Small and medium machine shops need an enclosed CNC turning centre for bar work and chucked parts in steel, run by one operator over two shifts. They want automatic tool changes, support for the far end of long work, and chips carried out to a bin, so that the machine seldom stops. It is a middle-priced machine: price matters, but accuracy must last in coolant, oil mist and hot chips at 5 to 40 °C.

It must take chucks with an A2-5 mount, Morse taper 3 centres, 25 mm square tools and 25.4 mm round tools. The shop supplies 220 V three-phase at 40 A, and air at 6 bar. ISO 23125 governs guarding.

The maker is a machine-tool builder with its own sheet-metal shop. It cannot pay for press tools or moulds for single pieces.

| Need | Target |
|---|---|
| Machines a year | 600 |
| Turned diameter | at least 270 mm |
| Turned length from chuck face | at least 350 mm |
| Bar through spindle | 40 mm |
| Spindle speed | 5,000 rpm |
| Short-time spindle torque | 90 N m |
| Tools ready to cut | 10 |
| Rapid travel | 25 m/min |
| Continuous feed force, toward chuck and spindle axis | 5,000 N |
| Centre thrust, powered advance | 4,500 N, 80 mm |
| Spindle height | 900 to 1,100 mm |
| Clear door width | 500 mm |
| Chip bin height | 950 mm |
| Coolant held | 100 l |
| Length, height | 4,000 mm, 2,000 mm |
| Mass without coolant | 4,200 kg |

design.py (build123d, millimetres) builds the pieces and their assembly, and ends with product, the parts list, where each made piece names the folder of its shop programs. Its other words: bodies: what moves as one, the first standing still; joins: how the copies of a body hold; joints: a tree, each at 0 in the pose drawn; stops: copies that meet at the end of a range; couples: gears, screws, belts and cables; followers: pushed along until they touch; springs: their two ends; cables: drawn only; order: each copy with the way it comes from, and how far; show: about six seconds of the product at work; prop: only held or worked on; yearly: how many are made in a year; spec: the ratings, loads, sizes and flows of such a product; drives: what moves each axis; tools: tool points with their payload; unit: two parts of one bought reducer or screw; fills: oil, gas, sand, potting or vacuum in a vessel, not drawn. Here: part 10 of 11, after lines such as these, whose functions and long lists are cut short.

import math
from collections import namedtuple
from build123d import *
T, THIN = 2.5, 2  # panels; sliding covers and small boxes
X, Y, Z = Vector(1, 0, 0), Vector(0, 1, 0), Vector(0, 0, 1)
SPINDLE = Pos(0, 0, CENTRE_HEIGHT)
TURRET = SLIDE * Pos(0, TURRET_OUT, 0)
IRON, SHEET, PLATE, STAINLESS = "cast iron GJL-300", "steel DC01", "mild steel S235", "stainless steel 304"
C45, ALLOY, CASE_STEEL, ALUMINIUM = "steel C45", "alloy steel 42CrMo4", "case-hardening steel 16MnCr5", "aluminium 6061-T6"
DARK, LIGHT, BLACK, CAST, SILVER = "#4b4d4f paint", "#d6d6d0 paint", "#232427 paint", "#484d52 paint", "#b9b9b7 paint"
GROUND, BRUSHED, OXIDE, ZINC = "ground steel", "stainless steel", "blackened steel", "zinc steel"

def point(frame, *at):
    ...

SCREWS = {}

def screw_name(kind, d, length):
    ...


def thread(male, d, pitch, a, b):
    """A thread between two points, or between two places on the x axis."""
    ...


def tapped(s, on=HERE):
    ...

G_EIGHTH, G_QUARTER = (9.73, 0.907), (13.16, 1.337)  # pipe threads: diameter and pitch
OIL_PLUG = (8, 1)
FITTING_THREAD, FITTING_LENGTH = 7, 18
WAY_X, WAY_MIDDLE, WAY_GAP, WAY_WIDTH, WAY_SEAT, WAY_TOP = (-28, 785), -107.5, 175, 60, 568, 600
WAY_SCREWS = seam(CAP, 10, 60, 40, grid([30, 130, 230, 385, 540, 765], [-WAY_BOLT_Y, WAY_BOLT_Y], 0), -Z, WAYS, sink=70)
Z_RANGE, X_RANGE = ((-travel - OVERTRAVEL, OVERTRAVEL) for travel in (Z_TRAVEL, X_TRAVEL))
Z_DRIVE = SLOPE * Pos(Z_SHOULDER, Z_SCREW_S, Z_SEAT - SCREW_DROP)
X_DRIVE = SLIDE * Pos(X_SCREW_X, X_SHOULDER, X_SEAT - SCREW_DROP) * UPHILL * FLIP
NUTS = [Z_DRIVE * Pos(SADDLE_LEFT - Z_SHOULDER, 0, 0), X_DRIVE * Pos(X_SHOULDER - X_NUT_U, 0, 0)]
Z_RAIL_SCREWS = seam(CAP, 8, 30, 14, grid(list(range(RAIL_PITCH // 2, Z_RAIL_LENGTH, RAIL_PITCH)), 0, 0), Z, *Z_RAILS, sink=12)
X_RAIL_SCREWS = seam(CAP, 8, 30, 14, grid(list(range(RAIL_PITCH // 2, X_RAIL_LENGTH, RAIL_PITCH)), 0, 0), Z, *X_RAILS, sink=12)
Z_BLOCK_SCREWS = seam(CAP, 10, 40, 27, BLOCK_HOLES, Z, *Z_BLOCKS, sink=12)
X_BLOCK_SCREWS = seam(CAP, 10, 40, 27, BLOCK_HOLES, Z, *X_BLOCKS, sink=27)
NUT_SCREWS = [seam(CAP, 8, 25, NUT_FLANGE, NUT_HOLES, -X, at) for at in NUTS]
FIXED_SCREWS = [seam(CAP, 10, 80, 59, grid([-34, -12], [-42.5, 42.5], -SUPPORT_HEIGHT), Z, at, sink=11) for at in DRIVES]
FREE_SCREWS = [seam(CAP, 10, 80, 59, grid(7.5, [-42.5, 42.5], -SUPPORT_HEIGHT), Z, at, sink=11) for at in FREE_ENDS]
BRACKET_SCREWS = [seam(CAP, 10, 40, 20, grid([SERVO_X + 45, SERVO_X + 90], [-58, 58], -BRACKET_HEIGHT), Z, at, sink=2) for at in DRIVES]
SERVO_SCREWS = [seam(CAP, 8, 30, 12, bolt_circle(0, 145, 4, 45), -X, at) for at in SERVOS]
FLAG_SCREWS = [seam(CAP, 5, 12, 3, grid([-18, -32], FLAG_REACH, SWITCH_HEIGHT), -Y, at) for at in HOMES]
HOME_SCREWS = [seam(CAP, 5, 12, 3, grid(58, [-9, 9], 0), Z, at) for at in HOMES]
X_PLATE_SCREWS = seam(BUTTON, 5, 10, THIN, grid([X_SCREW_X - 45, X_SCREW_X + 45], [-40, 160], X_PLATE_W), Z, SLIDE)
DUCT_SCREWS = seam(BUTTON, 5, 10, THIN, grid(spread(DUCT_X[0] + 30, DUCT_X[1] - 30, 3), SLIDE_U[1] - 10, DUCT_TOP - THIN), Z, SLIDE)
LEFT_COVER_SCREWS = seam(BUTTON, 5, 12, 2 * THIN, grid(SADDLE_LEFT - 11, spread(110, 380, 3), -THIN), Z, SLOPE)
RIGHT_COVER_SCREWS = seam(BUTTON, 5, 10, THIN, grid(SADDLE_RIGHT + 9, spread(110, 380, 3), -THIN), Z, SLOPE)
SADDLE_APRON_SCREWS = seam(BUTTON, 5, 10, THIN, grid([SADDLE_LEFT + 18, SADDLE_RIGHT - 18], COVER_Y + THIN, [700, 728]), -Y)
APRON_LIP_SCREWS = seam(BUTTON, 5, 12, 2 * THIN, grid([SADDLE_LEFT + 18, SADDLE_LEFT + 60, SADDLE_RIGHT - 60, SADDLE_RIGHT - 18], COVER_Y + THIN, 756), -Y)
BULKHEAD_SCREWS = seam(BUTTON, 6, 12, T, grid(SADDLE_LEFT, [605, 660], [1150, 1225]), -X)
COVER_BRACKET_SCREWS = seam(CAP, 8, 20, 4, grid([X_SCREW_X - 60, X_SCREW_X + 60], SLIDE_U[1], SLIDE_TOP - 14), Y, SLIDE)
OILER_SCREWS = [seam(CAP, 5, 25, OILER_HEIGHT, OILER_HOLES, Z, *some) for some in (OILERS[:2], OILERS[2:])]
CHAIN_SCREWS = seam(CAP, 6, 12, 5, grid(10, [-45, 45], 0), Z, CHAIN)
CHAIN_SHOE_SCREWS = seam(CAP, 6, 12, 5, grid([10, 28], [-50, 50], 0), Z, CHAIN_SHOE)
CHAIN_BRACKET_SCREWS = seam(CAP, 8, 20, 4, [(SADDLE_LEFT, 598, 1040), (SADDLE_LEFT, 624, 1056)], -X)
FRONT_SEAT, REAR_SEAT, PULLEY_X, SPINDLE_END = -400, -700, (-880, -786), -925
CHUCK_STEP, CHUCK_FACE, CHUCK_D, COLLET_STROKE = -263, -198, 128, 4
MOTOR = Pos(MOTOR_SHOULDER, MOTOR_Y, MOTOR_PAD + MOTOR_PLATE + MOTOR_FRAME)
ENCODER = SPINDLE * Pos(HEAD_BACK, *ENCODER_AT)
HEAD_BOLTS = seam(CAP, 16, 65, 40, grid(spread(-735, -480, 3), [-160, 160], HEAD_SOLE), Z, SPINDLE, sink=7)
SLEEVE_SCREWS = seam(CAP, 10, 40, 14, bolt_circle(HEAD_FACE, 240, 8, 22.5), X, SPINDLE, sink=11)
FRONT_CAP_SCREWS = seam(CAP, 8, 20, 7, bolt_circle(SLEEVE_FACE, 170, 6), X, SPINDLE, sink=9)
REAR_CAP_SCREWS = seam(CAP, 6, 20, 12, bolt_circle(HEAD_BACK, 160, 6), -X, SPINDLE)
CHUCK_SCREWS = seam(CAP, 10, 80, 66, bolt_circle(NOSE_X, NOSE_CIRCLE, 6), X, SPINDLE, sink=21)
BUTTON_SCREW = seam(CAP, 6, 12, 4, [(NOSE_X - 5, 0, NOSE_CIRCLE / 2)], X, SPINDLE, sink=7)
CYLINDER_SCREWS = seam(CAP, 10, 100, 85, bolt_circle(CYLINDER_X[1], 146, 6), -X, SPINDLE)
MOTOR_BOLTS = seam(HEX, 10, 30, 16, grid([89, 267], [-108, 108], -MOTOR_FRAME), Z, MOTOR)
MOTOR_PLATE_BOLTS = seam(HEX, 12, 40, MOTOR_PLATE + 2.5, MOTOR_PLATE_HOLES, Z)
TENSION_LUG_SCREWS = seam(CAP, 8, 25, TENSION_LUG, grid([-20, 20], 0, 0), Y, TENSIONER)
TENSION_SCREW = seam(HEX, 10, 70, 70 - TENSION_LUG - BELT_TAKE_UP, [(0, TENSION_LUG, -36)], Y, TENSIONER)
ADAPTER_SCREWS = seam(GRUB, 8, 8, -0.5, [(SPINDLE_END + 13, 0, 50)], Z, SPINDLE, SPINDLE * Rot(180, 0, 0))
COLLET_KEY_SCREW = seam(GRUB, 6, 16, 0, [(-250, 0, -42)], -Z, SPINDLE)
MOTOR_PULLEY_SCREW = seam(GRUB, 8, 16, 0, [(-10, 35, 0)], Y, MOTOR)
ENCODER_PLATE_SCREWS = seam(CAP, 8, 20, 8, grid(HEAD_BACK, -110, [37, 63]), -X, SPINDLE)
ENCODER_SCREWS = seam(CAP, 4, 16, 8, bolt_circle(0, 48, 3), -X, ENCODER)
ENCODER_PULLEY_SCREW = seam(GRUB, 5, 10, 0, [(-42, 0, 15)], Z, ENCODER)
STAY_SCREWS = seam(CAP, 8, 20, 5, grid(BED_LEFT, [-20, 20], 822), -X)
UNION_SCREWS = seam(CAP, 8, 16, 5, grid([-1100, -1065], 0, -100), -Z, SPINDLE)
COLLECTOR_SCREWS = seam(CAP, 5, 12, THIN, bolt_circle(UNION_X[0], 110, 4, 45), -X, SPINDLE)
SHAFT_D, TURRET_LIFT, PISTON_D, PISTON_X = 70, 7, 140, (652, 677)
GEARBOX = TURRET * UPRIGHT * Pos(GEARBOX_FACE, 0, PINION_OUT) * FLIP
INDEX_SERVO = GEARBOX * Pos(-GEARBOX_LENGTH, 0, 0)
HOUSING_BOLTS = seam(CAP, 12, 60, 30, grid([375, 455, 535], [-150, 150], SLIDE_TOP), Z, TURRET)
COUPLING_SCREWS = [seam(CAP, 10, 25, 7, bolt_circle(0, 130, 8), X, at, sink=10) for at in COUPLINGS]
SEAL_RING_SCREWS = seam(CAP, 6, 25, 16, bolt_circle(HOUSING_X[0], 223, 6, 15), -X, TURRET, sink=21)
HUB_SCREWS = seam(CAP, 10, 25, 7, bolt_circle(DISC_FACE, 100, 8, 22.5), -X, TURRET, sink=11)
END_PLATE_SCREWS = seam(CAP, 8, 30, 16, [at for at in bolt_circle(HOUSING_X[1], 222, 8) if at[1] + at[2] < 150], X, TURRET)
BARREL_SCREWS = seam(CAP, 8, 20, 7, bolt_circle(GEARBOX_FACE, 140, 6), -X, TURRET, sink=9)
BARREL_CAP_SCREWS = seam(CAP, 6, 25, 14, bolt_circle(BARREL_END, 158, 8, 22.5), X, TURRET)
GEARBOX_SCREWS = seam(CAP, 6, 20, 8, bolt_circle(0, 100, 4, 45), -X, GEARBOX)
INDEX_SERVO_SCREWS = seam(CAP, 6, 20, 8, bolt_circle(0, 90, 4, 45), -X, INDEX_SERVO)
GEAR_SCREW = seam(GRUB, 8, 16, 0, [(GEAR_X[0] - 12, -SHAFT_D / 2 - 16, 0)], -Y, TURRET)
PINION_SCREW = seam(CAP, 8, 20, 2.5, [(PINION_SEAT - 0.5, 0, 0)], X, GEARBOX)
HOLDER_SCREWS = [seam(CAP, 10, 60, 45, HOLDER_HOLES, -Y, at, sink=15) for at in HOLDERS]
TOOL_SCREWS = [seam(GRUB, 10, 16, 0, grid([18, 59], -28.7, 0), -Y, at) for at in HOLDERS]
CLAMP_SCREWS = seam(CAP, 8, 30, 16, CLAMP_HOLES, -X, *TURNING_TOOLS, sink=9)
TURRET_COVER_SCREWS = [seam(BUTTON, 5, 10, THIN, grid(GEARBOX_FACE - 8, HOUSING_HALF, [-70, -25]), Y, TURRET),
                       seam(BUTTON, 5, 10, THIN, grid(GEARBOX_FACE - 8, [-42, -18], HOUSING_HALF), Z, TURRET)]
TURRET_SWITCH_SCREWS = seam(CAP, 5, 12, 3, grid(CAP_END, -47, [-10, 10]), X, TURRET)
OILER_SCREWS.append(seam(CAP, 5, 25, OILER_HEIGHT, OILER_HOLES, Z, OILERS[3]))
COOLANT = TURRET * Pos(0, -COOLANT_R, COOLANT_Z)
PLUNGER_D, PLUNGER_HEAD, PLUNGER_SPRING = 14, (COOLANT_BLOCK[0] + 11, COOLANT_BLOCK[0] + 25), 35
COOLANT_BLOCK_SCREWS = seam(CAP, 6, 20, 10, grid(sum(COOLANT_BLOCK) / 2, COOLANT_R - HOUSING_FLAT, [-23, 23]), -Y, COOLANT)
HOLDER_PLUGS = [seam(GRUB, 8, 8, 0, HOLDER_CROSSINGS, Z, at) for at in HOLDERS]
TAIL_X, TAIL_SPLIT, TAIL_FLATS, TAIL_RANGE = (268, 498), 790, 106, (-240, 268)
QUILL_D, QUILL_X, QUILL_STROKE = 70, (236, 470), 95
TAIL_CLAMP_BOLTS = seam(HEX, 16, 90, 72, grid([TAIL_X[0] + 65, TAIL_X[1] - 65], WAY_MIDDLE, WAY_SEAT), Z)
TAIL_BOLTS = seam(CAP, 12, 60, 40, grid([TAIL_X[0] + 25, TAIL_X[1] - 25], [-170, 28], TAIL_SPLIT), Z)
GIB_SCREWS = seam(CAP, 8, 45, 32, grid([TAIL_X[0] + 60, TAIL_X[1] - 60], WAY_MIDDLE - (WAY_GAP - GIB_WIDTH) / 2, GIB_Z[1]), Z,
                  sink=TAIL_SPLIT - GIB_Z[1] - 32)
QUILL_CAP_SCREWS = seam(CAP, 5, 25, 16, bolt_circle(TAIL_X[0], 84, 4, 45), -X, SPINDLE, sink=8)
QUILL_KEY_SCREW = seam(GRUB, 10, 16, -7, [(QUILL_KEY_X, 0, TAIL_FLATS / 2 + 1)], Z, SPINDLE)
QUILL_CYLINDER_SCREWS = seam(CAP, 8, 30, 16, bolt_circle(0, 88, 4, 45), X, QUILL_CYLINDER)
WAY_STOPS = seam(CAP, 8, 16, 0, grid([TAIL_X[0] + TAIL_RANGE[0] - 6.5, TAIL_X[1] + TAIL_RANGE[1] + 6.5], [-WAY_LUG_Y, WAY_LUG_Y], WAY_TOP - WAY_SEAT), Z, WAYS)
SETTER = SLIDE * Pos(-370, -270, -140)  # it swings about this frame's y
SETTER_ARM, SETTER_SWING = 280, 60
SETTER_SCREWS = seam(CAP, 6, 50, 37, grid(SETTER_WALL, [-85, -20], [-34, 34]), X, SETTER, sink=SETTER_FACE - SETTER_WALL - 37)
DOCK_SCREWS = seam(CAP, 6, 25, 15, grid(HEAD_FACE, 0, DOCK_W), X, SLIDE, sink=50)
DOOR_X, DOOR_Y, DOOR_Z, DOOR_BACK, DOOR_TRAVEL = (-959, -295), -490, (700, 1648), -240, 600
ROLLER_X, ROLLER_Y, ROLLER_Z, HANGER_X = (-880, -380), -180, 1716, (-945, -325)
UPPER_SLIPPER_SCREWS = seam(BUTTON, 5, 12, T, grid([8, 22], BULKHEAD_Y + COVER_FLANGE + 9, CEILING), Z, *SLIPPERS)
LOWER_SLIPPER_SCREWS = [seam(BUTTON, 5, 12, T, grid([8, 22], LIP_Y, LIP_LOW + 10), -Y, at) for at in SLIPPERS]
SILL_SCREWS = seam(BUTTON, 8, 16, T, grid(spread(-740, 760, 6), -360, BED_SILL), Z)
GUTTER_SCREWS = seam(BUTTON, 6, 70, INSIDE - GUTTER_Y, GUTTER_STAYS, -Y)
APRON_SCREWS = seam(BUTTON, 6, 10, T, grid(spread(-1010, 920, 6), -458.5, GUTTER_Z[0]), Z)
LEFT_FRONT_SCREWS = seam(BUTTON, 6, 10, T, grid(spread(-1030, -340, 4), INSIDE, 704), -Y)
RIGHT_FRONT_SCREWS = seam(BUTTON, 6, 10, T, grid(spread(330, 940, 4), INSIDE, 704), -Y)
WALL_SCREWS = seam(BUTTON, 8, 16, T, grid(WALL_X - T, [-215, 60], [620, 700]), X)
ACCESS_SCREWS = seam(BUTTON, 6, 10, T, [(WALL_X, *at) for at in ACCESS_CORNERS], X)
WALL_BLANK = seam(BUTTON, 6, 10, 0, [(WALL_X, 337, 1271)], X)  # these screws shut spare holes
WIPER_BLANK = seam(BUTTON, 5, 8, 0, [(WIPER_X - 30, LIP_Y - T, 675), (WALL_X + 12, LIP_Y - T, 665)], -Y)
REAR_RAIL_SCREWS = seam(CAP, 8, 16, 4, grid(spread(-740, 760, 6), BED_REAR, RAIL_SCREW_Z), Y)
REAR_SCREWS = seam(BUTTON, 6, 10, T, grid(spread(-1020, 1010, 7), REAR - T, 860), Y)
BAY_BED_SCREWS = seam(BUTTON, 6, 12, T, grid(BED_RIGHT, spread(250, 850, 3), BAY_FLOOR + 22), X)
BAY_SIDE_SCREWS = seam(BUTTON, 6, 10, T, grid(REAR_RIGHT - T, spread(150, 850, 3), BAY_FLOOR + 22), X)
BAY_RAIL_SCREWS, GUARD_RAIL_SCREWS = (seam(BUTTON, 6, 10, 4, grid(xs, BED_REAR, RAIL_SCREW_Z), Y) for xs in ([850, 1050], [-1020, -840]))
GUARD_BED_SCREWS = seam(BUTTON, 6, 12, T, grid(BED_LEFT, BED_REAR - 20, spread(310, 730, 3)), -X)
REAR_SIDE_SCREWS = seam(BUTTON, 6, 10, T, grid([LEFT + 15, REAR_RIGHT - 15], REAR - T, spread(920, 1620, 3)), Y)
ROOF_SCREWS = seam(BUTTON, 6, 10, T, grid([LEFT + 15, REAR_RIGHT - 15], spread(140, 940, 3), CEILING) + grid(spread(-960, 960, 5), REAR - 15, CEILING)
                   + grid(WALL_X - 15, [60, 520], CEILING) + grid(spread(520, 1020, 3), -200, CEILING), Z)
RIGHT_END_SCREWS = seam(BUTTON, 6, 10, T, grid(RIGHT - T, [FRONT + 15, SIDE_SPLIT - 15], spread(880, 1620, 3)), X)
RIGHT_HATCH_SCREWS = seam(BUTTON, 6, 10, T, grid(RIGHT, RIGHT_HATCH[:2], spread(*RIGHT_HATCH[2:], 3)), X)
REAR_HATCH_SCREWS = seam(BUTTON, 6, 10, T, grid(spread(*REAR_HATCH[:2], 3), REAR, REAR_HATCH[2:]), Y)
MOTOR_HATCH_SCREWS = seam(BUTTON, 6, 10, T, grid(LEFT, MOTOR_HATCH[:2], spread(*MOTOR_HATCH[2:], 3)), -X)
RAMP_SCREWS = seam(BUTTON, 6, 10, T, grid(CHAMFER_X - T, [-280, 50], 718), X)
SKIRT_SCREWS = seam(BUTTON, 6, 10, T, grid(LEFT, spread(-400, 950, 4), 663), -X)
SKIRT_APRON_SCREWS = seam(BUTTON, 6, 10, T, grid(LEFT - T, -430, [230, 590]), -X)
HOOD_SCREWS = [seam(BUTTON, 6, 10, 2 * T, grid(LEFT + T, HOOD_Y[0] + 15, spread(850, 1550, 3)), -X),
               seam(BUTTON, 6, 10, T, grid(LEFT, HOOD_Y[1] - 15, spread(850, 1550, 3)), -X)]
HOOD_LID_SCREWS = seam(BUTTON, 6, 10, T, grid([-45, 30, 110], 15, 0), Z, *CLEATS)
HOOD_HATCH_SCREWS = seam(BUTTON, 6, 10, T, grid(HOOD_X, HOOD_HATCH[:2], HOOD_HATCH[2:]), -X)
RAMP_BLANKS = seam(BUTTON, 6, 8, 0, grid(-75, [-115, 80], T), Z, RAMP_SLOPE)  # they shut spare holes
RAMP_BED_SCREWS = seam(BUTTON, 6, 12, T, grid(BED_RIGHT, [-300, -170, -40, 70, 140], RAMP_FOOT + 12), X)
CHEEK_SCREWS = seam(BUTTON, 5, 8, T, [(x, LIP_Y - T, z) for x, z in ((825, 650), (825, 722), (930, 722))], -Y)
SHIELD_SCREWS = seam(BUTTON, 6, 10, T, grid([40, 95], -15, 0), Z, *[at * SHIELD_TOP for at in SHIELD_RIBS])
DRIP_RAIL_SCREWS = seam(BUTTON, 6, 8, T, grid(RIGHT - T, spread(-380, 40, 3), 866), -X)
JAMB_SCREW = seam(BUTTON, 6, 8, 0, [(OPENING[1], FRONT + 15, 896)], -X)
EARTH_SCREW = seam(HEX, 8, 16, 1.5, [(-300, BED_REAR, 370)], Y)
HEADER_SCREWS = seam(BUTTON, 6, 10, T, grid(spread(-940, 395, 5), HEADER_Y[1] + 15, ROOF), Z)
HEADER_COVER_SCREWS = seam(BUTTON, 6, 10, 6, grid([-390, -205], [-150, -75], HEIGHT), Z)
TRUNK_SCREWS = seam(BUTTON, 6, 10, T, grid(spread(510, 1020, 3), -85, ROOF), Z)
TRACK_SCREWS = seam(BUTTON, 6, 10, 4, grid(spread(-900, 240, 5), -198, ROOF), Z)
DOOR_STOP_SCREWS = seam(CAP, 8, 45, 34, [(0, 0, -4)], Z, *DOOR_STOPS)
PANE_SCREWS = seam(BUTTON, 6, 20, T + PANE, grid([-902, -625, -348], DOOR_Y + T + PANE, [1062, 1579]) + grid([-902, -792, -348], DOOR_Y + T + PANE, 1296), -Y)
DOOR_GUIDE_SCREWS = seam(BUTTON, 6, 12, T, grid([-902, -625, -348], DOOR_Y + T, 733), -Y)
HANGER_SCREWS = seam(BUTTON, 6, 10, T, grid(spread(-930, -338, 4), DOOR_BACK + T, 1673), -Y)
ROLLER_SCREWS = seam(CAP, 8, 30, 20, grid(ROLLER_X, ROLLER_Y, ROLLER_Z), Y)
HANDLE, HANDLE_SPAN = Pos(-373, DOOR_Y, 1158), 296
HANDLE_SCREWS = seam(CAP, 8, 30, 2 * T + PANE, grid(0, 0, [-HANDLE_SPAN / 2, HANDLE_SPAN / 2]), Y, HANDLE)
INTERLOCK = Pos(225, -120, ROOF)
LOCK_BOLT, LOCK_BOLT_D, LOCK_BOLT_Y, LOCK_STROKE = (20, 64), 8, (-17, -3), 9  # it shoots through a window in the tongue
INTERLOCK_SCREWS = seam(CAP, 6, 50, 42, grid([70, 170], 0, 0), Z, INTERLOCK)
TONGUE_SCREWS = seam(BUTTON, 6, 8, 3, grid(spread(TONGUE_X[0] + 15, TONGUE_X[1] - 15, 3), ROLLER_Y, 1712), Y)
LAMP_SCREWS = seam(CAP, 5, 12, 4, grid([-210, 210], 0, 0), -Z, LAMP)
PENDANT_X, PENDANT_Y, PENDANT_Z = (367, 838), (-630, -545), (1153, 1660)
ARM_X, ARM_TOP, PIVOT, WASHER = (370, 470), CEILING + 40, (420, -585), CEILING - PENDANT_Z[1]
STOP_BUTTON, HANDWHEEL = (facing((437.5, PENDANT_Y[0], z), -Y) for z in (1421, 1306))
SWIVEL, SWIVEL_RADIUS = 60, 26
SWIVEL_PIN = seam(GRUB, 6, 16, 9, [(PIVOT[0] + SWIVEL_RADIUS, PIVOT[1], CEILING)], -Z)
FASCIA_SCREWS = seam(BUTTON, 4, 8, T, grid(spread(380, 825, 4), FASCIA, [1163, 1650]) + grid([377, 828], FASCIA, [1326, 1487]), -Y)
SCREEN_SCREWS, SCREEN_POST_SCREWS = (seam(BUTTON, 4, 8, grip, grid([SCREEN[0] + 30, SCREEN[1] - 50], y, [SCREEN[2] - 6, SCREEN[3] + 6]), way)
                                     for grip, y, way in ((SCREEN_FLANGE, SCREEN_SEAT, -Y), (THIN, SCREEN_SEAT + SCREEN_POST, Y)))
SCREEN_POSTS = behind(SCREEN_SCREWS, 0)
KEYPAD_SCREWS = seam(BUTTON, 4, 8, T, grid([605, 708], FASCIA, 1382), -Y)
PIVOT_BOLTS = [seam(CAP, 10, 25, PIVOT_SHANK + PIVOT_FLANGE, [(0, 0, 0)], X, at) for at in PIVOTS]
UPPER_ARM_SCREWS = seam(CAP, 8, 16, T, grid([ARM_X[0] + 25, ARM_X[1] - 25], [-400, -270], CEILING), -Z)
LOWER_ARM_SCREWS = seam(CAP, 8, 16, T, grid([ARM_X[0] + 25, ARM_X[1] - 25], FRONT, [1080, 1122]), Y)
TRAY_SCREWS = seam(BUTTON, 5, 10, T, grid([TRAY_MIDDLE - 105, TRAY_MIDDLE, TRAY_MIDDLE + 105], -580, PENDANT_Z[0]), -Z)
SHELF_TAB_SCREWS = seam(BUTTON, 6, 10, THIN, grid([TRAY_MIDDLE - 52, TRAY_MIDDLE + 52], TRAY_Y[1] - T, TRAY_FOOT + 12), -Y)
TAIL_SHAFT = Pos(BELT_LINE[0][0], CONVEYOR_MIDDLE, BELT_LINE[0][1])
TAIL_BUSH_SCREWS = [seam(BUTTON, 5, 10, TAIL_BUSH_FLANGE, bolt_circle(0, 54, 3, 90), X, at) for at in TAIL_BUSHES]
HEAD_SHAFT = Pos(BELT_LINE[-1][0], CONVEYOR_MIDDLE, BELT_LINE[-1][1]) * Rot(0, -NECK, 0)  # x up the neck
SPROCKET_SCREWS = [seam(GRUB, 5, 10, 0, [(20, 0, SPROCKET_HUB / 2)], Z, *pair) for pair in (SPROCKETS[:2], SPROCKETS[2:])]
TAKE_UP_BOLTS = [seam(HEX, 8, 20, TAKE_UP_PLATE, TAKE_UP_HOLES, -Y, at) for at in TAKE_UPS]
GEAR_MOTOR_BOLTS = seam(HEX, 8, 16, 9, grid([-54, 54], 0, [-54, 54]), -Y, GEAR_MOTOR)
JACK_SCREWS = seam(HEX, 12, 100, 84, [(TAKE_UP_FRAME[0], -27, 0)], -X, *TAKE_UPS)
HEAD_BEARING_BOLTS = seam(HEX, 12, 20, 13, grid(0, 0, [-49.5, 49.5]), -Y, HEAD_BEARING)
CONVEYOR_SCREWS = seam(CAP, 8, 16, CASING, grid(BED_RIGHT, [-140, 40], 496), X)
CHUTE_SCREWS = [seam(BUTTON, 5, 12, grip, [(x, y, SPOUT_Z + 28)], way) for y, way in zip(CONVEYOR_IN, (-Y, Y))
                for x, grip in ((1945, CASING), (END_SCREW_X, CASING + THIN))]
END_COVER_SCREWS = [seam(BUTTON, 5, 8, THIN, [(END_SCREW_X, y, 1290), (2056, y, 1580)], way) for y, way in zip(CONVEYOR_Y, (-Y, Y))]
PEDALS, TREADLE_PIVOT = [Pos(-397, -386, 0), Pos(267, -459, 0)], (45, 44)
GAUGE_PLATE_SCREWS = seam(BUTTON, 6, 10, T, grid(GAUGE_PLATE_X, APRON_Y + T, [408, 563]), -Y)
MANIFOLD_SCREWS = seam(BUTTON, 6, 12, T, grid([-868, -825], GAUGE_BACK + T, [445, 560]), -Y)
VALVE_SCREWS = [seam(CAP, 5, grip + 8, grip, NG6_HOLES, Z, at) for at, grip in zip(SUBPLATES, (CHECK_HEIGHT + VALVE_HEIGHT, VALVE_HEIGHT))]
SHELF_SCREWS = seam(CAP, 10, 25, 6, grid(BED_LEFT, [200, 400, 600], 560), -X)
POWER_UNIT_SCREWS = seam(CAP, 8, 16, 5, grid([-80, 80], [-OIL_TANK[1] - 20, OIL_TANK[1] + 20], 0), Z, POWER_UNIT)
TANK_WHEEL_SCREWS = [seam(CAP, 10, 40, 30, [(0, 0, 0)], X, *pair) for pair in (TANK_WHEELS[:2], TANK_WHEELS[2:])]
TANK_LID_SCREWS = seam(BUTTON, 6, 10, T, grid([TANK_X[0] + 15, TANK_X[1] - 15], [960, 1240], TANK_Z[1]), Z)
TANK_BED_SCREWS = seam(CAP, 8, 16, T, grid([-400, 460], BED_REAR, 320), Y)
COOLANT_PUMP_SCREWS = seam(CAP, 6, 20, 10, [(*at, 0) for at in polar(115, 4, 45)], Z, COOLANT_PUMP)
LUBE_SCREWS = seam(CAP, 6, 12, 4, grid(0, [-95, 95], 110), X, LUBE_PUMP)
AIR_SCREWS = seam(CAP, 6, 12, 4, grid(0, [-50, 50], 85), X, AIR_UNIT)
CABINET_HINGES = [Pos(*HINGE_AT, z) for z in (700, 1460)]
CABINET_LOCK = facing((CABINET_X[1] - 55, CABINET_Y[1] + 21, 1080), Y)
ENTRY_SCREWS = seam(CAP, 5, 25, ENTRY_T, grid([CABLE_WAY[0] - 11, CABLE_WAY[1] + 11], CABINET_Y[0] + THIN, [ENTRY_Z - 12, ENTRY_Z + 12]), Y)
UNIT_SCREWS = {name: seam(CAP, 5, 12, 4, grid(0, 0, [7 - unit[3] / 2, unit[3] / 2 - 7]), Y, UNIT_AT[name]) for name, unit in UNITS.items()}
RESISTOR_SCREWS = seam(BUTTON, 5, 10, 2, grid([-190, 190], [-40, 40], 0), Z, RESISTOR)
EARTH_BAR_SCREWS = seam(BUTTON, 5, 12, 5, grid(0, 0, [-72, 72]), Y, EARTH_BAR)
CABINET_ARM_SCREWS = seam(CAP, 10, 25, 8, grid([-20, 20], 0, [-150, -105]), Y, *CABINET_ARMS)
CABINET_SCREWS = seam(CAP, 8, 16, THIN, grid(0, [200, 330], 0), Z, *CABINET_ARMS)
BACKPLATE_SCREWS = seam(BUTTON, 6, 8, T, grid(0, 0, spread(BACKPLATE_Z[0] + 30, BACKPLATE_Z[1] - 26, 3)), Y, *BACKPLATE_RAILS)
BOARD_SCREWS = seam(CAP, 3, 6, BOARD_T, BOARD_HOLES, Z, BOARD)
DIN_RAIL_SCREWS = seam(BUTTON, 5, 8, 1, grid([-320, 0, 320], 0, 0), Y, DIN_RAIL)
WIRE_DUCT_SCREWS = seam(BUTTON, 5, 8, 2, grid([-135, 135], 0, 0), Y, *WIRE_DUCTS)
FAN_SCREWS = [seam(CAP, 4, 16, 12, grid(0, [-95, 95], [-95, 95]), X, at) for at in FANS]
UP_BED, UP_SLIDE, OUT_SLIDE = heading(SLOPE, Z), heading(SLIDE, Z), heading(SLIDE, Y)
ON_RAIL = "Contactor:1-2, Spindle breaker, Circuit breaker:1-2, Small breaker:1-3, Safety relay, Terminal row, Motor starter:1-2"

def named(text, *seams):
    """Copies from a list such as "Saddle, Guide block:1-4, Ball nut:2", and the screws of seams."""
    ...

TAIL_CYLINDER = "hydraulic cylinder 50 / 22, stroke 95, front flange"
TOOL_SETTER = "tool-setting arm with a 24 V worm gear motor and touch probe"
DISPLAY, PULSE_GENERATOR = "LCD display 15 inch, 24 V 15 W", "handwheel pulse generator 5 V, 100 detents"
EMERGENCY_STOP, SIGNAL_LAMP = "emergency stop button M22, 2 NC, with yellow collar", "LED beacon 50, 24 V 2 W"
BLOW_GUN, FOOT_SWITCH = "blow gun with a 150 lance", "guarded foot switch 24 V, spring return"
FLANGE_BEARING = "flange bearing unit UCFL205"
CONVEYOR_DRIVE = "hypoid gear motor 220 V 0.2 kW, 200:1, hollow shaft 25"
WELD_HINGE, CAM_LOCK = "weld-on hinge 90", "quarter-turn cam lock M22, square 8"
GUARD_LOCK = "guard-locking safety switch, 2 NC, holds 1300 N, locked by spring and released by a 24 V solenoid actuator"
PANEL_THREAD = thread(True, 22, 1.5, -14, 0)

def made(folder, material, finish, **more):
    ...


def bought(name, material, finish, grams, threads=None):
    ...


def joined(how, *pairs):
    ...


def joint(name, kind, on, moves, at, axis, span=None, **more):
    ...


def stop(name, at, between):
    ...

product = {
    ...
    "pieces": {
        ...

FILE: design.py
        "Quill piston rod": bought(TAIL_CYLINDER, "steel", "chrome", 850, thread(True, 16, 2, QUILL_X[1] - TAIL_X[1] - 24, QUILL_X[1] - TAIL_X[1])),
        "Setter drive": bought(TOOL_SETTER, "aluminium", "grey steel", 4200),
        "Setter arm": bought(TOOL_SETTER, "aluminium", SILVER, 2400),
        "Setter dock": made("setter_dock", ALUMINIUM, BLACK),
        "Dock plug": bought("push-in rubber plug for a hole 28", "rubber NBR", "black rubber", 7),
        "Sill": made("sill", SHEET, LIGHT),
        "Sill shield": made("sill_shield", SHEET, LIGHT),
        "Shield rib": made("shield_rib", SHEET, LIGHT),
        "Gutter": made("gutter", SHEET, BLACK),
        "Gutter spout": made("gutter_spout", SHEET, BLACK),
        "Gutter end": made("gutter_end", SHEET, BLACK),
        "Gutter stay": made("gutter_stay", PLATE, ZINC),
        "Guide post": made("guide_post", PLATE, BLACK),
        "Guide rod": made("guide_rod", STAINLESS, BRUSHED),
        "Apron": made("apron", SHEET, DARK),
        "Left skirt": made("left_skirt", SHEET, DARK),
        "Left front panel": made("left_front_panel", SHEET, LIGHT),
        "Right front panel": made("right_front_panel", SHEET, LIGHT),
        "Left end panel": made("left_end_panel", SHEET, LIGHT),
        "Motor hatch": made("motor_hatch", SHEET, LIGHT),
        "Right end panel": made("right_end_panel", SHEET, LIGHT),
        "Right hatch": made("right_hatch", SHEET, LIGHT),
        "Right rear panel": made("right_rear_panel", SHEET, LIGHT),
        "Fixed way cover": made("fixed_way_cover", SHEET, LIGHT),
        "Wiper frame": made("wiper_frame", SHEET, "#8b8f94 paint"),
        "Way wiper": made("way_wiper", "rubber NBR", "black rubber"),
        "Chip ramp": made("chip_ramp", SHEET, LIGHT),
        "Front ramp cheek": made("front_ramp_cheek", SHEET, LIGHT),
        "Rear ramp cheek": made("rear_ramp_cheek", SHEET, LIGHT),
        "Hose seal": bought("membrane grommet for a hole 44 in sheet 2.5, pierced for three hoses", "rubber NBR", "black rubber", 12),
        "Drip rail": made("drip_rail", SHEET, LIGHT),
        "Jamb plug": bought("push-in rubber plug for a hole 8 in sheet 2.5", "rubber NBR", "black rubber", 2),
        "Rear rail": made("rear_rail", PLATE, LIGHT),
        "Bay pan": made("bay_pan", SHEET, LIGHT),
        "Belt guard": made("belt_guard", SHEET, DARK),
        "Rear panel": made("rear_panel", SHEET, LIGHT),
        "Rear hatch": made("rear_hatch", SHEET, LIGHT),
        "Roof": made("roof", SHEET, LIGHT),
        "Lower head wall": made("lower_head_wall", SHEET, LIGHT),
        "Upper head wall": made("upper_head_wall", SHEET, LIGHT),
        "Access plate": made("access_plate", SHEET, SILVER),
        "Wall plug": bought("blanking plug M20 x 1.5", "nylon", "black plastic", 4, thread(True, 20, 1.5, -9, 0)),
        "Gland nut": bought("lock nut M20 x 1.5", "nylon", "black plastic", 2, thread(False, 20, 1.5, 0, 5)),
        "Lamp": bought("LED machine lamp 24 V 12 W, IP67", "aluminium and glass", "white plastic", 520),
        "Header": made("header", SHEET, LIGHT),
        "Header end": made("header_end", SHEET, LIGHT),
        "Header cover": made("header_cover", PLATE, DARK),
        "Trunk": made("trunk", SHEET, LIGHT),
        "Trunk end": made("trunk_end", SHEET, LIGHT),
        "Hood": made("hood", SHEET, DARK),
        "Hood floor": made("hood_floor", SHEET, DARK),
        "Hood cleat": made("hood_cleat", SHEET, DARK),
        "Hood lid": made("hood_lid", SHEET, DARK),
        "Hood hatch": made("hood_hatch", SHEET, DARK),
        "Drain elbow": bought("hose elbow G3/4 for a 25 hose", "PVC", "#55585b plastic", 60, thread(True, 26.44, 1.814, (0, 0, 0), (0, 10, 0))),
        "Drain nut": bought("back nut G3/4", "PVC", "#55585b plastic", 3, thread(False, 26.44, 1.814, 0, 6)),
        "Door": made("door", SHEET, DARK),
        "Left door baffle": made("left_door_baffle", SHEET, LIGHT),
        "Right door baffle": made("right_door_baffle", SHEET, LIGHT),
        "Door pane": made("door_pane", "PC", "clear"),
        "Door liner": made("door_liner", SHEET, DARK),
        "Door handle": bought("tubular bow handle 30 x 296, M8", "stainless steel", BRUSHED, 480, tapped(HANDLE_SCREWS, HANDLE)),
        "Door guide": made("door_guide", "acetal (POM)", "black plastic"),
        "Door hanger": made("door_hanger", SHEET, DARK),
        "Door roller": bought("grooved door roller 40 x 20 on a sealed ball bearing, bore 8", "steel", "steel", 120),
        "Door track": made("door_track", STAINLESS, BRUSHED),
        "Interlock tongue": made("interlock_tongue", STAINLESS, BRUSHED),
        "Door interlock": bought(GUARD_LOCK, "nylon and steel", "#b3261e plastic", 414),
        "Interlock bolt": bought(GUARD_LOCK, "steel", "steel", 6),
        "Lock plate": made("lock_plate", PLATE, LIGHT),
        "Pendant case": made("pendant_case", SHEET, LIGHT),
        "Fascia": made("fascia", "aluminium 5052-H32", SILVER),
        "Screen": bought(DISPLAY, "steel and plastics", "black plastic", 950),
        "Screen post": bought("hexagon spacer M4 x 70, female at both ends", "brass", "nickel", 23,
                              [entry for s in (SCREEN_SCREWS, SCREEN_POST_SCREWS) for entry in tapped(s, SCREEN_POSTS[0])[:1]]),
        "Screen glass": bought(DISPLAY, "glass", "#a9c8ee plastic", 350),
        "Keypad": bought("silicone keypad on its contact board, 134 keys, USB 5 V", "FR4 and plastics", "#6f7168 plastic", 480, tapped(KEYPAD_SCREWS)),
        "Green button": bought("push button M22, 1 NO, 24 V", "nylon", "#1f7a55 plastic", 30, PANEL_THREAD),
        "Red button": bought("push button M22, 1 NC, 24 V", "nylon", "#c0392b plastic", 30, PANEL_THREAD),
        "Stop button": bought(EMERGENCY_STOP, "nylon", "#d8341c plastic", 55, PANEL_THREAD),
        "Stop collar": bought(EMERGENCY_STOP, "nylon", "#f0c020 plastic", 10),
        "Handwheel base": bought(PULSE_GENERATOR, "aluminium", "chrome", 150, PANEL_THREAD),
        "Handwheel": bought(PULSE_GENERATOR, "aluminium", "aluminium", 110),
        "Beacon": bought(SIGNAL_LAMP, "polycarbonate", "#6c7048 plastic", 90, PANEL_THREAD),
        "Beacon cap": bought(SIGNAL_LAMP, "polycarbonate", "#d9d8c8 plastic", 20),
        "Panel nut": bought("panel nut M22 x 1.5", "nylon", "black plastic", 3, thread(False, 22, 1.5, 0, 6)),
        "Upper arm": made("upper_arm", PLATE, LIGHT),
        "Arm cap": made("arm_cap", PLATE, LIGHT),
        "Lower arm": made("lower_arm", SHEET, LIGHT),
        "Pivot washer": made("pivot_washer", "acetal (POM)", "black plastic"),
        "Pivot bush": made("pivot_bush", "brass C360", "brass"),
        "Disc spring": bought("disc spring 28 x 14.2 x 1, free height 1.8", "spring steel", OXIDE, 4),
        "Weld nut M10": bought("weld nut M10", "steel", "steel", 11, thread(False, 10, 1.5, (0, 0, 0), (0, 0, 8))),
        "Weld nut M8": bought("weld nut M8", "steel", "steel", 6, thread(False, 8, 1.25, (0, 0, 0), (0, 0, 6.5))),
        "Stop nut": bought("flanged weld nut M8", "steel", "steel", 8, thread(False, 8, 1.25, (0, 0, 0), (0, 0, 7))),
        "Tool tray": made("tool_tray", STAINLESS, BRUSHED),
        "Tray back": made("tray_back", STAINLESS, BRUSHED),
        "Tray post": made("tray_post", STAINLESS, BRUSHED),
        "Gun holster": made("gun_holster", STAINLESS, BRUSHED),
        "Air gun": bought(BLOW_GUN, "nylon", "black plastic", 110),
        "Air gun lance": bought(BLOW_GUN, "steel", "bright steel", 25),
        "Air coupling": bought("elbow hose coupling G1/4", "brass", "brass", 85, thread(True, 13.16, 1.337, -8, 0)),
        "Conveyor side": made("conveyor_side", SHEET, DARK),
        "Conveyor floor": made("conveyor_floor", SHEET, DARK),
        "Conveyor lid": made("conveyor_lid", SHEET, DARK),
        "Conveyor end cover": made("conveyor_end_cover", SHEET, DARK),
        "Belt track": made("belt_track", PLATE, "steel"),
        "Return track": made("return_track", PLATE, "steel"),
        "Upper hold-down": made("upper_hold_down", PLATE, "steel"),
        "Lower hold-down": made("lower_hold_down", PLATE, "steel"),
        "Chip belt": bought("hinged steel belt on roller chain C2052, pitch 31.75, 270 wide, with cleats and side wings", "steel", "grey steel", 62000),
        "Sprocket": made("sprocket", C45, "steel"),
        "Sprocket key": bought("parallel key 8 x 7 x 22", C45, "steel", 9),
        "Head shaft": made("head_shaft", PLATE, "steel"),
        "Head shaft key": bought("parallel key 8 x 7 x 50", C45, "steel", 21),
        "Tail shaft": made("tail_shaft", PLATE, "steel"),
        "Tail bush": made("tail_bush", "bronze CuSn12", "bronze"),
        "Tail O-ring": {"bought": "ORING 24.5x2"},
        "Take-up frame": made("take_up_frame", PLATE, DARK),
        "Take-up plate": made("take_up_plate", PLATE, DARK),
        "Jack nut": {"bought": "ISO4032 M12"},
        "Head bearing": bought(FLANGE_BEARING, "cast iron", BLACK, 440),
        "Head bearing insert": bought(FLANGE_BEARING, "bearing steel", GROUND, 200),
        "Conveyor gear case": bought(CONVEYOR_DRIVE, "aluminium and steel", BLACK, 4200),
        "Conveyor output": bought(CONVEYOR_DRIVE, "steel", "steel", 1500),
        "Conveyor motor": bought(CONVEYOR_DRIVE, "aluminium and copper", "aluminium", 4600),
        "Conveyor fan cover": bought(CONVEYOR_DRIVE, "steel", BLACK, 700),
        "Drip pan": made("drip_pan", SHEET, DARK),
        "Chute": made("chute", SHEET, "#6e4536 paint"),
        "Chute cheek": made("chute_cheek", SHEET, "#6e4536 paint"),
        "Lifting eye": made("lifting_eye", PLATE, DARK),
        "Gauge plate": made("gauge_plate", SHEET, BLACK),
        "Manifold": made("manifold", ALUMINIUM, "aluminium"),
        "Gauge": bought("pressure gauge 63, 0 to 60 bar, G1/4 at the back", "stainless steel", "#e8e8e4 paint", 160, thread(True, 13.16, 1.337, -11, 0)),
        "Reducing valve": bought("three-port cartridge pressure-reducing and relieving valve M20 x 1.5, 3 to 35 bar", "steel", "#7c2a24 plastic", 180, thread(True, 20, 1.5, -12, 0)),
        "Solenoid valve": bought("directional valve NG6, 4/2 with detent, two solenoids 24 V 30 W, terminal box", "steel", OXIDE, 1970),
        "Pilot check valve": bought("sandwich valve NG6, pilot check in A and B, orifice 1.6 in P", "steel", OXIDE, 920),
        "Pressure switch": bought("hydraulic pressure switch G1/4, 2 to 40 bar, contact 24 V", "steel and plastics", ZINC, 90, thread(True, *G_QUARTER, -9, 0)),
        "Power unit shelf": made("power_unit_shelf", PLATE, DARK),
        "Power unit": bought("hydraulic power unit 220 V 1.5 kW, pressure-compensated pump 35 bar 20 l/min, tank 40 l, air cooler", "steel", BLACK, 55000),
        "Tank": made("tank", SHEET, DARK),
        "Tank end": made("tank_end", SHEET, DARK),
        "Tank screen": made("tank_screen", SHEET, DARK),
        "Banjo fitting": bought("banjo fitting G1/4 with sealing rings", "steel", ZINC, 50, thread(True, *G_QUARTER, -FITTING_THREAD, 0)),
        "Oil plug": bought("screw plug M8 x 1 with a sealing ring", "steel", ZINC, 5, thread(True, *OIL_PLUG, -8, 0)),
        "Weld nut": bought("flanged weld nut M6", "steel", "steel", 4, thread(False, 6, 1, (0, 0, 0), (0, 0, 6))),
        "Small weld nut": bought("weld nut M5", "steel", "steel", 2, thread(False, 5, 0.8, (0, 0, 0), (0, 0, 4))),
        "Grommet": bought("open grommet for a hole 44 in sheet 2.5", "rubber NBR", "black rubber", 5),
        "Small grommet": bought("open grommet for a hole 30 in sheet 2.5", "rubber NBR", "black rubber", 3),
        "Rail grommet": bought("open grommet for a hole 40 in sheet 4", "rubber NBR", "black rubber", 5),
        "Earth lug": bought("crimp ring terminal M8, 10 mm2", "copper", "tin", 7),
        "Tank wheel": bought("nylon wheel 100 x 26 on an axle bush, bore 10", "nylon", "black plastic", 190),
        "Tank lid": made("tank_lid", SHEET, DARK),
        "Coolant pump": bought("immersion coolant pump 220 V 0.55 kW, 2 bar, 60 l/min", "cast iron", BLACK, 11000),
        "Lube pump": bought("way-oil pump 24 V 20 W with a 2 l tank and level switch", "steel and plastics", "#c9c4a8 plastic", 2800),
        "Air unit": bought("filter regulator G1/4 with pressure switch, check valve and 5/2 valve 24 V", "aluminium and plastics", SILVER, 1100),
        "Chuck pedal guard": bought(FOOT_SWITCH, "aluminium", "#e0ac18 paint", 900),
        "Tailstock pedal guard": bought(FOOT_SWITCH, "aluminium", "#e0ac18 paint", 850),
        "Pedal base": bought(FOOT_SWITCH, "aluminium", "grey steel", 450),
        "Treadle": bought(FOOT_SWITCH, "aluminium", "black paint", 200),
        "Cable gland": bought("cable gland M20 x 1.5", "nylon", "black plastic", 12, thread(True, 20, 1.5, -9, 0)),
        "Cabinet arm": made("cabinet_arm", PLATE, DARK),
        "Arm gusset": made("arm_gusset", PLATE, DARK),
        "Cabinet": made("cabinet", SHEET, LIGHT),
        "Cabinet floor": made("cabinet_floor", SHEET, LIGHT),
        "Cabinet roof": made("cabinet_roof", SHEET, LIGHT),
        "Cable entry": bought("split cable entry frame IP65 with a gasket and sixteen sealing inserts", "pa6 glass filled", "black plastic", 260),
        "Mains gland": bought("cable gland M32 x 1.5", "nylon", "black plastic", 35, thread(True, 32, 1.5, -11, 0)),
        "Mains gland nut": bought("lock nut M32 x 1.5", "nylon", "black plastic", 5, thread(False, 32, 1.5, 0, 6)),
        "Braking resistor": bought("braking resistor 10 ohm 1.5 kW in a vented guard on feet, with thermal switch", "steel and ceramic", ZINC, 3200),
        "Earth bar": bought("earth bar 15 x 5 with ten screw terminals", "brass", "brass", 120),
        "Earth stud": bought("weld-on earth stud M6 with nut", "steel", ZINC, 8),
        "Cabinet seal": bought("self-adhesive sponge seal 12 x 25, EPDM", "foam", "black rubber", 180),
        "Cabinet door": made("cabinet_door", SHEET, LIGHT),
        "Hinge pin leaf": bought(WELD_HINGE, "steel", LIGHT, 110),
        "Hinge eye leaf": bought(WELD_HINGE, "steel", LIGHT, 50),
        "Lock housing": bought(CAM_LOCK, "zinc", "chrome", 40, thread(True, 22, 1.5, -THIN, 8)),
        "Lock cam": bought(CAM_LOCK, "steel", ZINC, 35),
        "Isolator": bought("rotary handle of the main isolator, lockable, M22", "nylon", "#c0392b plastic", 120, PANEL_THREAD),
        "Filter fan": bought("filter fan 204, 170 m3/h, 24 V 20 W", "plastics", "#c8c8c4 plastic", 800),
        "Backplate": made("backplate", SHEET, ZINC),
        "Backplate rail": made("backplate_rail", PLATE, LIGHT),
        "Spindle drive": bought("vector drive 220 V 15 kW with safe torque off", "aluminium and plastics", "#3a3d40 plastic", 7500),
        "Z drive": bought("servo drive 220 V 3 kW with safe torque off", "aluminium and plastics", "#3a3d40 plastic", 2900),
        "X drive": bought("servo drive 220 V 3 kW with brake output and safe torque off", "aluminium and plastics", "#3a3d40 plastic", 2900),
        "Index drive": bought("servo drive 220 V 750 W with safe torque off", "aluminium and plastics", "#3a3d40 plastic", 1300),
        "Conveyor inverter": bought("inverter 220 V 0.4 kW with safe torque off and a torque limit", "aluminium and plastics", "#3a3d40 plastic", 900),
        "Main breaker": bought("moulded-case isolator and breaker, 3 poles, 50 A", "aluminium and plastics", "#3a3d40 plastic", 900),
        "Power supply": bought("power supply 24 V 14.6 A", "aluminium and plastics", "#3a3d40 plastic", 760),
        "Controller": bought("CNC processor unit 24 V 40 W", "aluminium and plastics", "#3a3d40 plastic", 1600),
        "Board post": bought("hexagon spacer M3 x 10, male and female", "brass", "brass", 2, thread(True, 3, 0.5, (0, 0, -6), (0, 0, 0)) + thread(False, 3, 0.5, (0, 0, 10), (0, 0, 4))),
        "IO board": made("io_board", "FR4", "#1e6b3a plastic"),
        "DIN rail": bought("top-hat rail 35 x 7.5, 720 long", "steel", ZINC, 245),
        "Contactor": bought("contactor 3 poles 65 A with mirror contact, coil 24 V, with rail clip", "nylon and copper", "#d0d0cc plastic", 860),
        "Spindle breaker": bought("circuit breaker 3 poles C40, with rail clip", "nylon and copper", "white plastic", 360),
        "Circuit breaker": bought("circuit breaker 3 poles C16, with rail clip", "nylon and copper", "white plastic", 340),
        "Small breaker": bought("circuit breaker 2 poles C10, with rail clip", "nylon and copper", "white plastic", 230),
        "Motor starter": bought("compact starter with short-circuit trip and overload relay 3 to 12 A, coil 24 V, with rail clip", "nylon and copper", "#d0d0cc plastic", 1400),
        "Safety relay": bought("safety relay 24 V, two channels, with rail clip", "nylon and copper", "#f0c020 plastic", 190),
        "Terminal row": bought("32 terminals 4 mm2 with end stops and rail clip", "nylon and copper", "#8b8d8f plastic", 330),
        "Wire duct": bought("slotted wire duct 40 x 60, 330 long", "PVC", "#8b8d8f plastic", 260),
        **{screw_name(kind, d, length): {"bought": f"{kind} M{d}x{length}"} for kind, d, length in SCREWS},
    },
    "bodies": {
        "frame": named("Bed"),
        "spindle": named("Spindle, Drive button, Front bearing inner:1-2, Rear bearing inner:1-2, Front spacer, Front lock nut, Rear spacer, Rear lock nut, "
                         "Spindle pulley, Timing pulley, Spindle key, Cylinder adapter, Thread pad:1-2, Chuck cylinder, Collet chuck",
                         BUTTON_SCREW, CHUCK_SCREWS, CYLINDER_SCREWS, ADAPTER_SCREWS, COLLET_KEY_SCREW),
        "collet": named("Draw tube, Chuck piston, Collet"),
        "work": named("Workpiece"),
        "motor rotor": named("Spindle motor shaft, Motor pulley", MOTOR_PULLEY_SCREW),
        "encoder rotor": named("Encoder shaft, Encoder pulley", ENCODER_PULLEY_SCREW),
        "z screw": named("Z ball screw, Fixed support bearing:1, Screw lock nut:1, Free support bearing:1, Bellows coupling:1, Z servo shaft"),

        "saddle": named("Saddle, Guide block:1-4, Ball nut:1, X rail:1-2, Fixed support:2, Free support:2, Servo bracket:2, X servo, Home flag:1, Switch bracket:2, "
                        "Proximity switch:2, Switch nut:2, X screw cover, Saddle apron, Saddle bulkhead, X wiper, Left way cover, Right way cover, Oil manifold:1-2, Chain bracket, "
                        "X rail strip:1-2, Apron lip, Way cover strap, Saddle seal, Flange bumper:2, End bumper:2, Drag chain end", APRON_LIP_SCREWS, CHAIN_SHOE_SCREWS,
                        Z_BLOCK_SCREWS, NUT_SCREWS[0], X_RAIL_SCREWS, FIXED_SCREWS[1], FREE_SCREWS[1], BRACKET_SCREWS[1], SERVO_SCREWS[1], FLAG_SCREWS[0],
                        HOME_SCREWS[1], X_PLATE_SCREWS, LEFT_COVER_SCREWS, RIGHT_COVER_SCREWS, SADDLE_APRON_SCREWS, BULKHEAD_SCREWS, OILER_SCREWS[0], CHAIN_BRACKET_SCREWS),
        "x screw": named("X ball screw, Fixed support bearing:2, Screw lock nut:2, Free support bearing:2, Bellows coupling:2, X servo shaft"),
        "cross slide": named("Cross slide, Guide block:5-8, Ball nut:2, X top cover, Turret housing, Filler plug:1-2, Turret bush:1-2, Turret coupling:2, Coupling shroud, "
                             "Turret cylinder, Shaft O-ring, Turret cylinder cap, Proximity switch:3-4, Index gearbox, Index servo, Turret cover, Turret cover end, "
                             "Cover bracket, Oil manifold:3-4, Dowel pin:3-4, Dowel pin:7-8, Turret shaft seal, Shroud O-ring, Turret end plate, Cap O-ring:2, Air fitting:1-2, "
                             "Coolant block, Plunger spring, Coolant inlet, Clamp spring:1-6, Dowel pin:11-12, Home flag:2, "
                             "Switch nut:3-4, Tail O-ring:3, Turret switch bracket, Oil fitting:1-3", FLAG_SCREWS[1], TURRET_SWITCH_SCREWS, OILER_SCREWS[2],
                             X_BLOCK_SCREWS, NUT_SCREWS[1], DUCT_SCREWS, HOUSING_BOLTS, COUPLING_SCREWS[1], SEAL_RING_SCREWS, BARREL_SCREWS, BARREL_CAP_SCREWS,
                             GEARBOX_SCREWS, INDEX_SERVO_SCREWS, *TURRET_COVER_SCREWS, COVER_BRACKET_SCREWS, OILER_SCREWS[1], END_PLATE_SCREWS, COOLANT_BLOCK_SCREWS),
        "turret piston": named("Turret piston, Piston O-ring, Piston hub O-ring"),
        "coolant plunger": named("Coolant plunger, Plunger O-ring"),
        "turret": named("Tool disc, Turret shaft, Turret key, Index gear, Turret coupling:1, Piston lock nut, Boring holder:1-3, Tool chuck, Boring bar, Drill, "
                        "Turning tool:1-7, Tool clamp:1-7, Clamp liner:1-7, Switch rod, Dowel pin:5-6, Coolant nozzle:1-6, Coolant pipe:1-7, Oil plug:1-2",
                        COUPLING_SCREWS[0], HUB_SCREWS, GEAR_SCREW, *HOLDER_SCREWS, *HOLDER_PLUGS, *TOOL_SCREWS, CLAMP_SCREWS),
        "index pinion": named("Index pinion, Pinion washer, Index gearbox shaft", PINION_SCREW),
        "index rotor": named("Index servo shaft, Index gearbox input"),
        "tailstock": named("Tailstock base, Tailstock gib, Tailstock clamp, Tailstock body, Quill cap, Quill O-ring, Grease nipple, Breather, Dowel pin:9-10, Quill cylinder",
                           TAIL_CLAMP_BOLTS, GIB_SCREWS, TAIL_BOLTS, QUILL_CAP_SCREWS, QUILL_KEY_SCREW, QUILL_CYLINDER_SCREWS),
        "quill": named("Quill, Live centre, Quill piston rod"),
        "setter arm": named("Setter arm"),
        "lock bolt": named("Interlock bolt"),
        "door": named("Door, Door pane, Door liner, Door handle, Door guide, Door hanger, Door roller:1-2, Weld nut M8:9-10, Weld nut:5-13, Interlock tongue",
                      PANE_SCREWS, DOOR_GUIDE_SCREWS, HANGER_SCREWS, ROLLER_SCREWS, HANDLE_SCREWS, TONGUE_SCREWS),
        "pendant": named("Pendant case, Fascia, Screen, Screen glass, Keypad, Green button:1-2, Red button:1-2, Stop button, Stop collar, Handwheel base, Beacon, "
                         "Beacon cap, Panel nut:1-7, Small weld nut:1-3, Screen post:1-4, Tool tray, Tray back, Tray post, Gun holster, Air gun, Air gun lance",
                         FASCIA_SCREWS, SCREEN_SCREWS, SCREEN_POST_SCREWS, KEYPAD_SCREWS, TRAY_SCREWS, SHELF_TAB_SCREWS),
        "handwheel": named("Handwheel"),
        "head shaft": named("Head shaft, Sprocket:1-2, Sprocket key:1-2, Head shaft key, Head bearing insert, Conveyor output", SPROCKET_SCREWS[0]),
        "tail shaft": named("Tail shaft, Sprocket:3-4, Sprocket key:3-4", SPROCKET_SCREWS[1]),
        "chuck treadle": named("Treadle:1"),
        "tailstock treadle": named("Treadle:2"),
        "cabinet door": named("Cabinet door, Cabinet seal, Earth stud, Hinge eye leaf:1-2, Lock housing, Panel nut:9"),
        "lock cam": named("Lock cam"),
    },
    "joins": [
        *joined("weld", ("Gutter", "Gutter end:1-2, Guide post:1-5, Gutter spout:1-2"), ("Guide rod", "Guide post:1-5"), ("Wiper frame", "Lower head wall, Upper head wall"),
                ("Sill", "Chip ramp, Front ramp cheek, Shield rib:1-3"), ("Chip ramp", "Front ramp cheek, Rear ramp cheek"),
                ("Left front panel", "Left door baffle"), ("Right front panel", "Right door baffle"), ("Drip pan", "Weld socket:2"),
                ("Right rear panel", "Fixed way cover"), ("Header", "Header end:1-2"), ("Trunk", "Trunk end:1-2"), ("Hood", "Hood floor, Hood cleat:1-2"),
                ("Turret cover", "Turret cover end"), ("Coolant collector", "Collector end, Weld socket:1"), ("Upper arm", "Arm cap"), ("Tool tray", "Tray post, Gun holster"),
                *[(f"Conveyor side:{k}", f"Conveyor floor, Conveyor lid, Belt track:{k}, Take-up frame:{k}, Lifting eye:{k}, Weld nut M8:{4 * k - 3}-{4 * k}") for k in (1, 2)],
                *[(f"Conveyor side:{k}", f"Return track:{k}, Upper hold-down:{k}, Lower hold-down:{k}") for k in (1, 2)],
                ("Chute", "Chute cheek"), ("Conveyor floor", "Drip pan"),
                ("Tank", "Tank end:1-2, Tank screen, Weld nut M10:3-6"), *[(f"Cabinet arm:{k}", f"Arm gusset:{k}") for k in (1, 2)],
                ("Pendant case", "Small weld nut:1-3"), ("Chute", "Small weld nut:4-5"), ("Chute cheek", "Small weld nut:6-7"), ("Cabinet roof", "Small weld nut:8-11"),
                ("Cabinet", "Cabinet floor, Cabinet roof, Backplate rail:1-2, Hinge pin leaf:1-2"), ("Cabinet door", "Hinge eye leaf:1-2, Earth stud"),
                ("Right rear panel", "Weld nut:1-4"), ("Roof", "Lock plate, Stop nut"),
                ("Door liner", "Weld nut:5-13"), ("Tank lid", "Weld nut:14-17"), ("Door hanger", "Weld nut M8:9-10"), ("Upper arm", "Weld nut M10:1"), ("Lower arm", "Weld nut M10:2")),
        *joined("press", ("Bed", "Dowel pin:1-2, Dowel pin:13-16"), ("Cross slide", "Dowel pin:3-4"), ("Tool disc", "Dowel pin:5-6"), ("Tailstock base", "Dowel pin:9-10"),
                ("Turret housing", "Dowel pin:7-8, Dowel pin:11-12, Turret bush:1, Turret shaft seal"),
                ("Turret cylinder", "Turret bush:2"), ("Quill", "Live centre"), ("Setter dock", "Dock plug"), ("Chip ramp", "Hose seal"),
                ("Z ball screw", "Free support bearing:1"), ("X ball screw", "Free support bearing:2")),
        *joined("clamp", ("Bellows coupling:1", "Z ball screw, Z servo shaft"), ("Bellows coupling:2", "X ball screw, X servo shaft"),
                *[(f"{axis} rail:{k}", f"{axis} rail strip:{k}") for axis in "ZX" for k in (1, 2)],
                ("Index gearbox input", "Index servo shaft"), ("DIN rail", ON_RAIL),
                *[(f"Clamp liner:{k}", f"Tool clamp:{k}, Turning tool:{k}") for k in range(1, 8)]),
        *joined("glue", ("Wiper frame", "Way wiper:1"), ("Fixed way cover", "Way wiper:2"), ("Saddle bulkhead", "X wiper"), ("Saddle", "Saddle seal"),
                ("Cabinet door", "Cabinet seal"), *[(f"Fixed support:{k}", f"Flange bumper:{k}") for k in (1, 2)], *[(f"Free support:{k}", f"End bumper:{k}") for k in (1, 2)]),
        *joined("rests", ("Gun holster", "Air gun"), *[(f"Levelling screw:{k}", f"Levelling pad:{k}") for k in range(1, 5)]),
    ],
    "joints": [
        joint("spindle", "hinge", "frame", "spindle", point(SPINDLE, FRONT_SEAT, 0, 0), X),
        joint("collet", "slide", "spindle", "collet", point(SPINDLE, CHUCK_STEP, 0, 0), X, (0, COLLET_STROKE)),
        joint("work", "slide", "collet", "work", point(SPINDLE, CHUCK_FACE - 20, 0, 0), X, (0, 200), comes_out=True, after={"collet": COLLET_STROKE}),
        joint("motor rotor", "hinge", "frame", "motor rotor", MOTOR.position, X),
        joint("encoder rotor", "hinge", "frame", "encoder rotor", ENCODER.position, X),
        joint("z axis", "slide", "frame", "saddle", NUTS[0].position, X, Z_RANGE),
        joint("z screw", "hinge", "frame", "z screw", Z_DRIVE.position, X),
        joint("x axis", "slide", "saddle", "cross slide", NUTS[1].position, OUT_SLIDE, X_RANGE, after={"z axis": -200, "tailstock": TAIL_RANGE[1]}),
        joint("x screw", "hinge", "saddle", "x screw", X_DRIVE.position, OUT_SLIDE),
        joint("turret lift", "slide", "cross slide", "turret piston", point(TURRET, PISTON_X[0], 0, 0), -X, (0, TURRET_LIFT)),
        joint("coolant plunger", "slide", "cross slide", "coolant plunger", point(COOLANT, PLUNGER_HEAD[0], 0, 0), X, (-1, 0)),
        joint("turret index", "hinge", "turret piston", "turret", point(TURRET, PISTON_X[0], 0, 0), X, after={"turret lift": TURRET_LIFT}),
        joint("index pinion", "hinge", "cross slide", "index pinion", GEARBOX.position, X),
        joint("index rotor", "hinge", "cross slide", "index rotor", INDEX_SERVO.position, X),
        joint("tailstock", "slide", "frame", "tailstock", (TAIL_X[0], WAY_MIDDLE, WAY_TOP), X, TAIL_RANGE, holds_by=named("Tailstock clamp, Front way")),
        joint("quill", "slide", "tailstock", "quill", point(SPINDLE, TAIL_X[0], 0, 0), -X, (0, QUILL_STROKE)),
        joint("tool setter", "hinge", "frame", "setter arm", SETTER.position, OUT_SLIDE, (0, SETTER_SWING), after={"collet": COLLET_STROKE, "work": 200}),
        joint("door", "slide", "frame", "door", (ROLLER_X[0], ROLLER_Y + 10, ROLLER_Z), X, (0, DOOR_TRAVEL)),
        joint("door lock", "slide", "frame", "lock bolt", point(INTERLOCK, LOCK_BOLT[0], -10, LOCK_BOLT[1]), Y, (0, LOCK_STROKE), after={"door": DOOR_TRAVEL}),
        joint("pendant", "hinge", "frame", "pendant", (*PIVOT, PENDANT_Z[0]), -Z, (0, SWIVEL), holds_by=named("Pivot washer:1, Pendant case")),
        joint("handwheel", "hinge", "pendant", "handwheel", HANDWHEEL.position, Y, holds_by=named("Handwheel base, Handwheel")),
        joint("conveyor", "hinge", "frame", "head shaft", HEAD_SHAFT.position, Y),
        joint("conveyor tail", "hinge", "frame", "tail shaft", TAIL_SHAFT.position, Y),
        *[joint(f"{name} pedal", "hinge", "frame", f"{name} treadle", point(PEDALS[k], 0, *TREADLE_PIVOT), X, (0, 5),
                holds_by=named(f"Pedal base:{k + 1}, Treadle:{k + 1}")) for k, name in enumerate(("chuck", "tailstock"))],
        joint("cabinet door", "hinge", "frame", "cabinet door", CABINET_HINGES[0].position, Z, (0, 215), after={"cabinet lock": 90}),
        joint("cabinet lock", "hinge", "cabinet door", "lock cam", CABINET_LOCK.position, Y, holds_by=named("Lock housing, Lock cam")),
    ],
    "stops": [
        stop("z axis", Z_RANGE[0], named("Ball nut:1, Flange bumper:1")), stop("z axis", Z_RANGE[1], named("Ball nut:1, End bumper:1")),
        stop("x axis", X_RANGE[0], named("Ball nut:2, End bumper:2")), stop("x axis", X_RANGE[1], named("Ball nut:2, Flange bumper:2")),
        stop("collet", 0, named("Collet, Collet chuck")), stop("collet", COLLET_STROKE, named("Chuck piston, Chuck cylinder")),
        stop("turret lift", 0, named("Turret coupling:1-2")), stop("turret lift", TURRET_LIFT, named("Turret piston, Turret cylinder")),
        stop("coolant plunger", -1, named("Coolant plunger, Coolant block")),
        *[stop("tailstock", at, [*named("Tailstock base"), pin]) for at, pin in zip(TAIL_RANGE, WAY_STOPS.copies[::2])],
        *[stop("quill", at, named("Quill piston rod, Quill cylinder")) for at in (0, QUILL_STROKE)],
        stop("door", 0, named("Door hanger, Buffer:1")), stop("door", DOOR_TRAVEL, named("Door hanger, Buffer:2")),
        *[stop("door lock", at, named("Interlock bolt, Door interlock")) for at in (0, LOCK_STROKE)],
        *[stop("pendant", at, named("Pendant case", SWIVEL_PIN)) for at in (0, SWIVEL)],
    ],
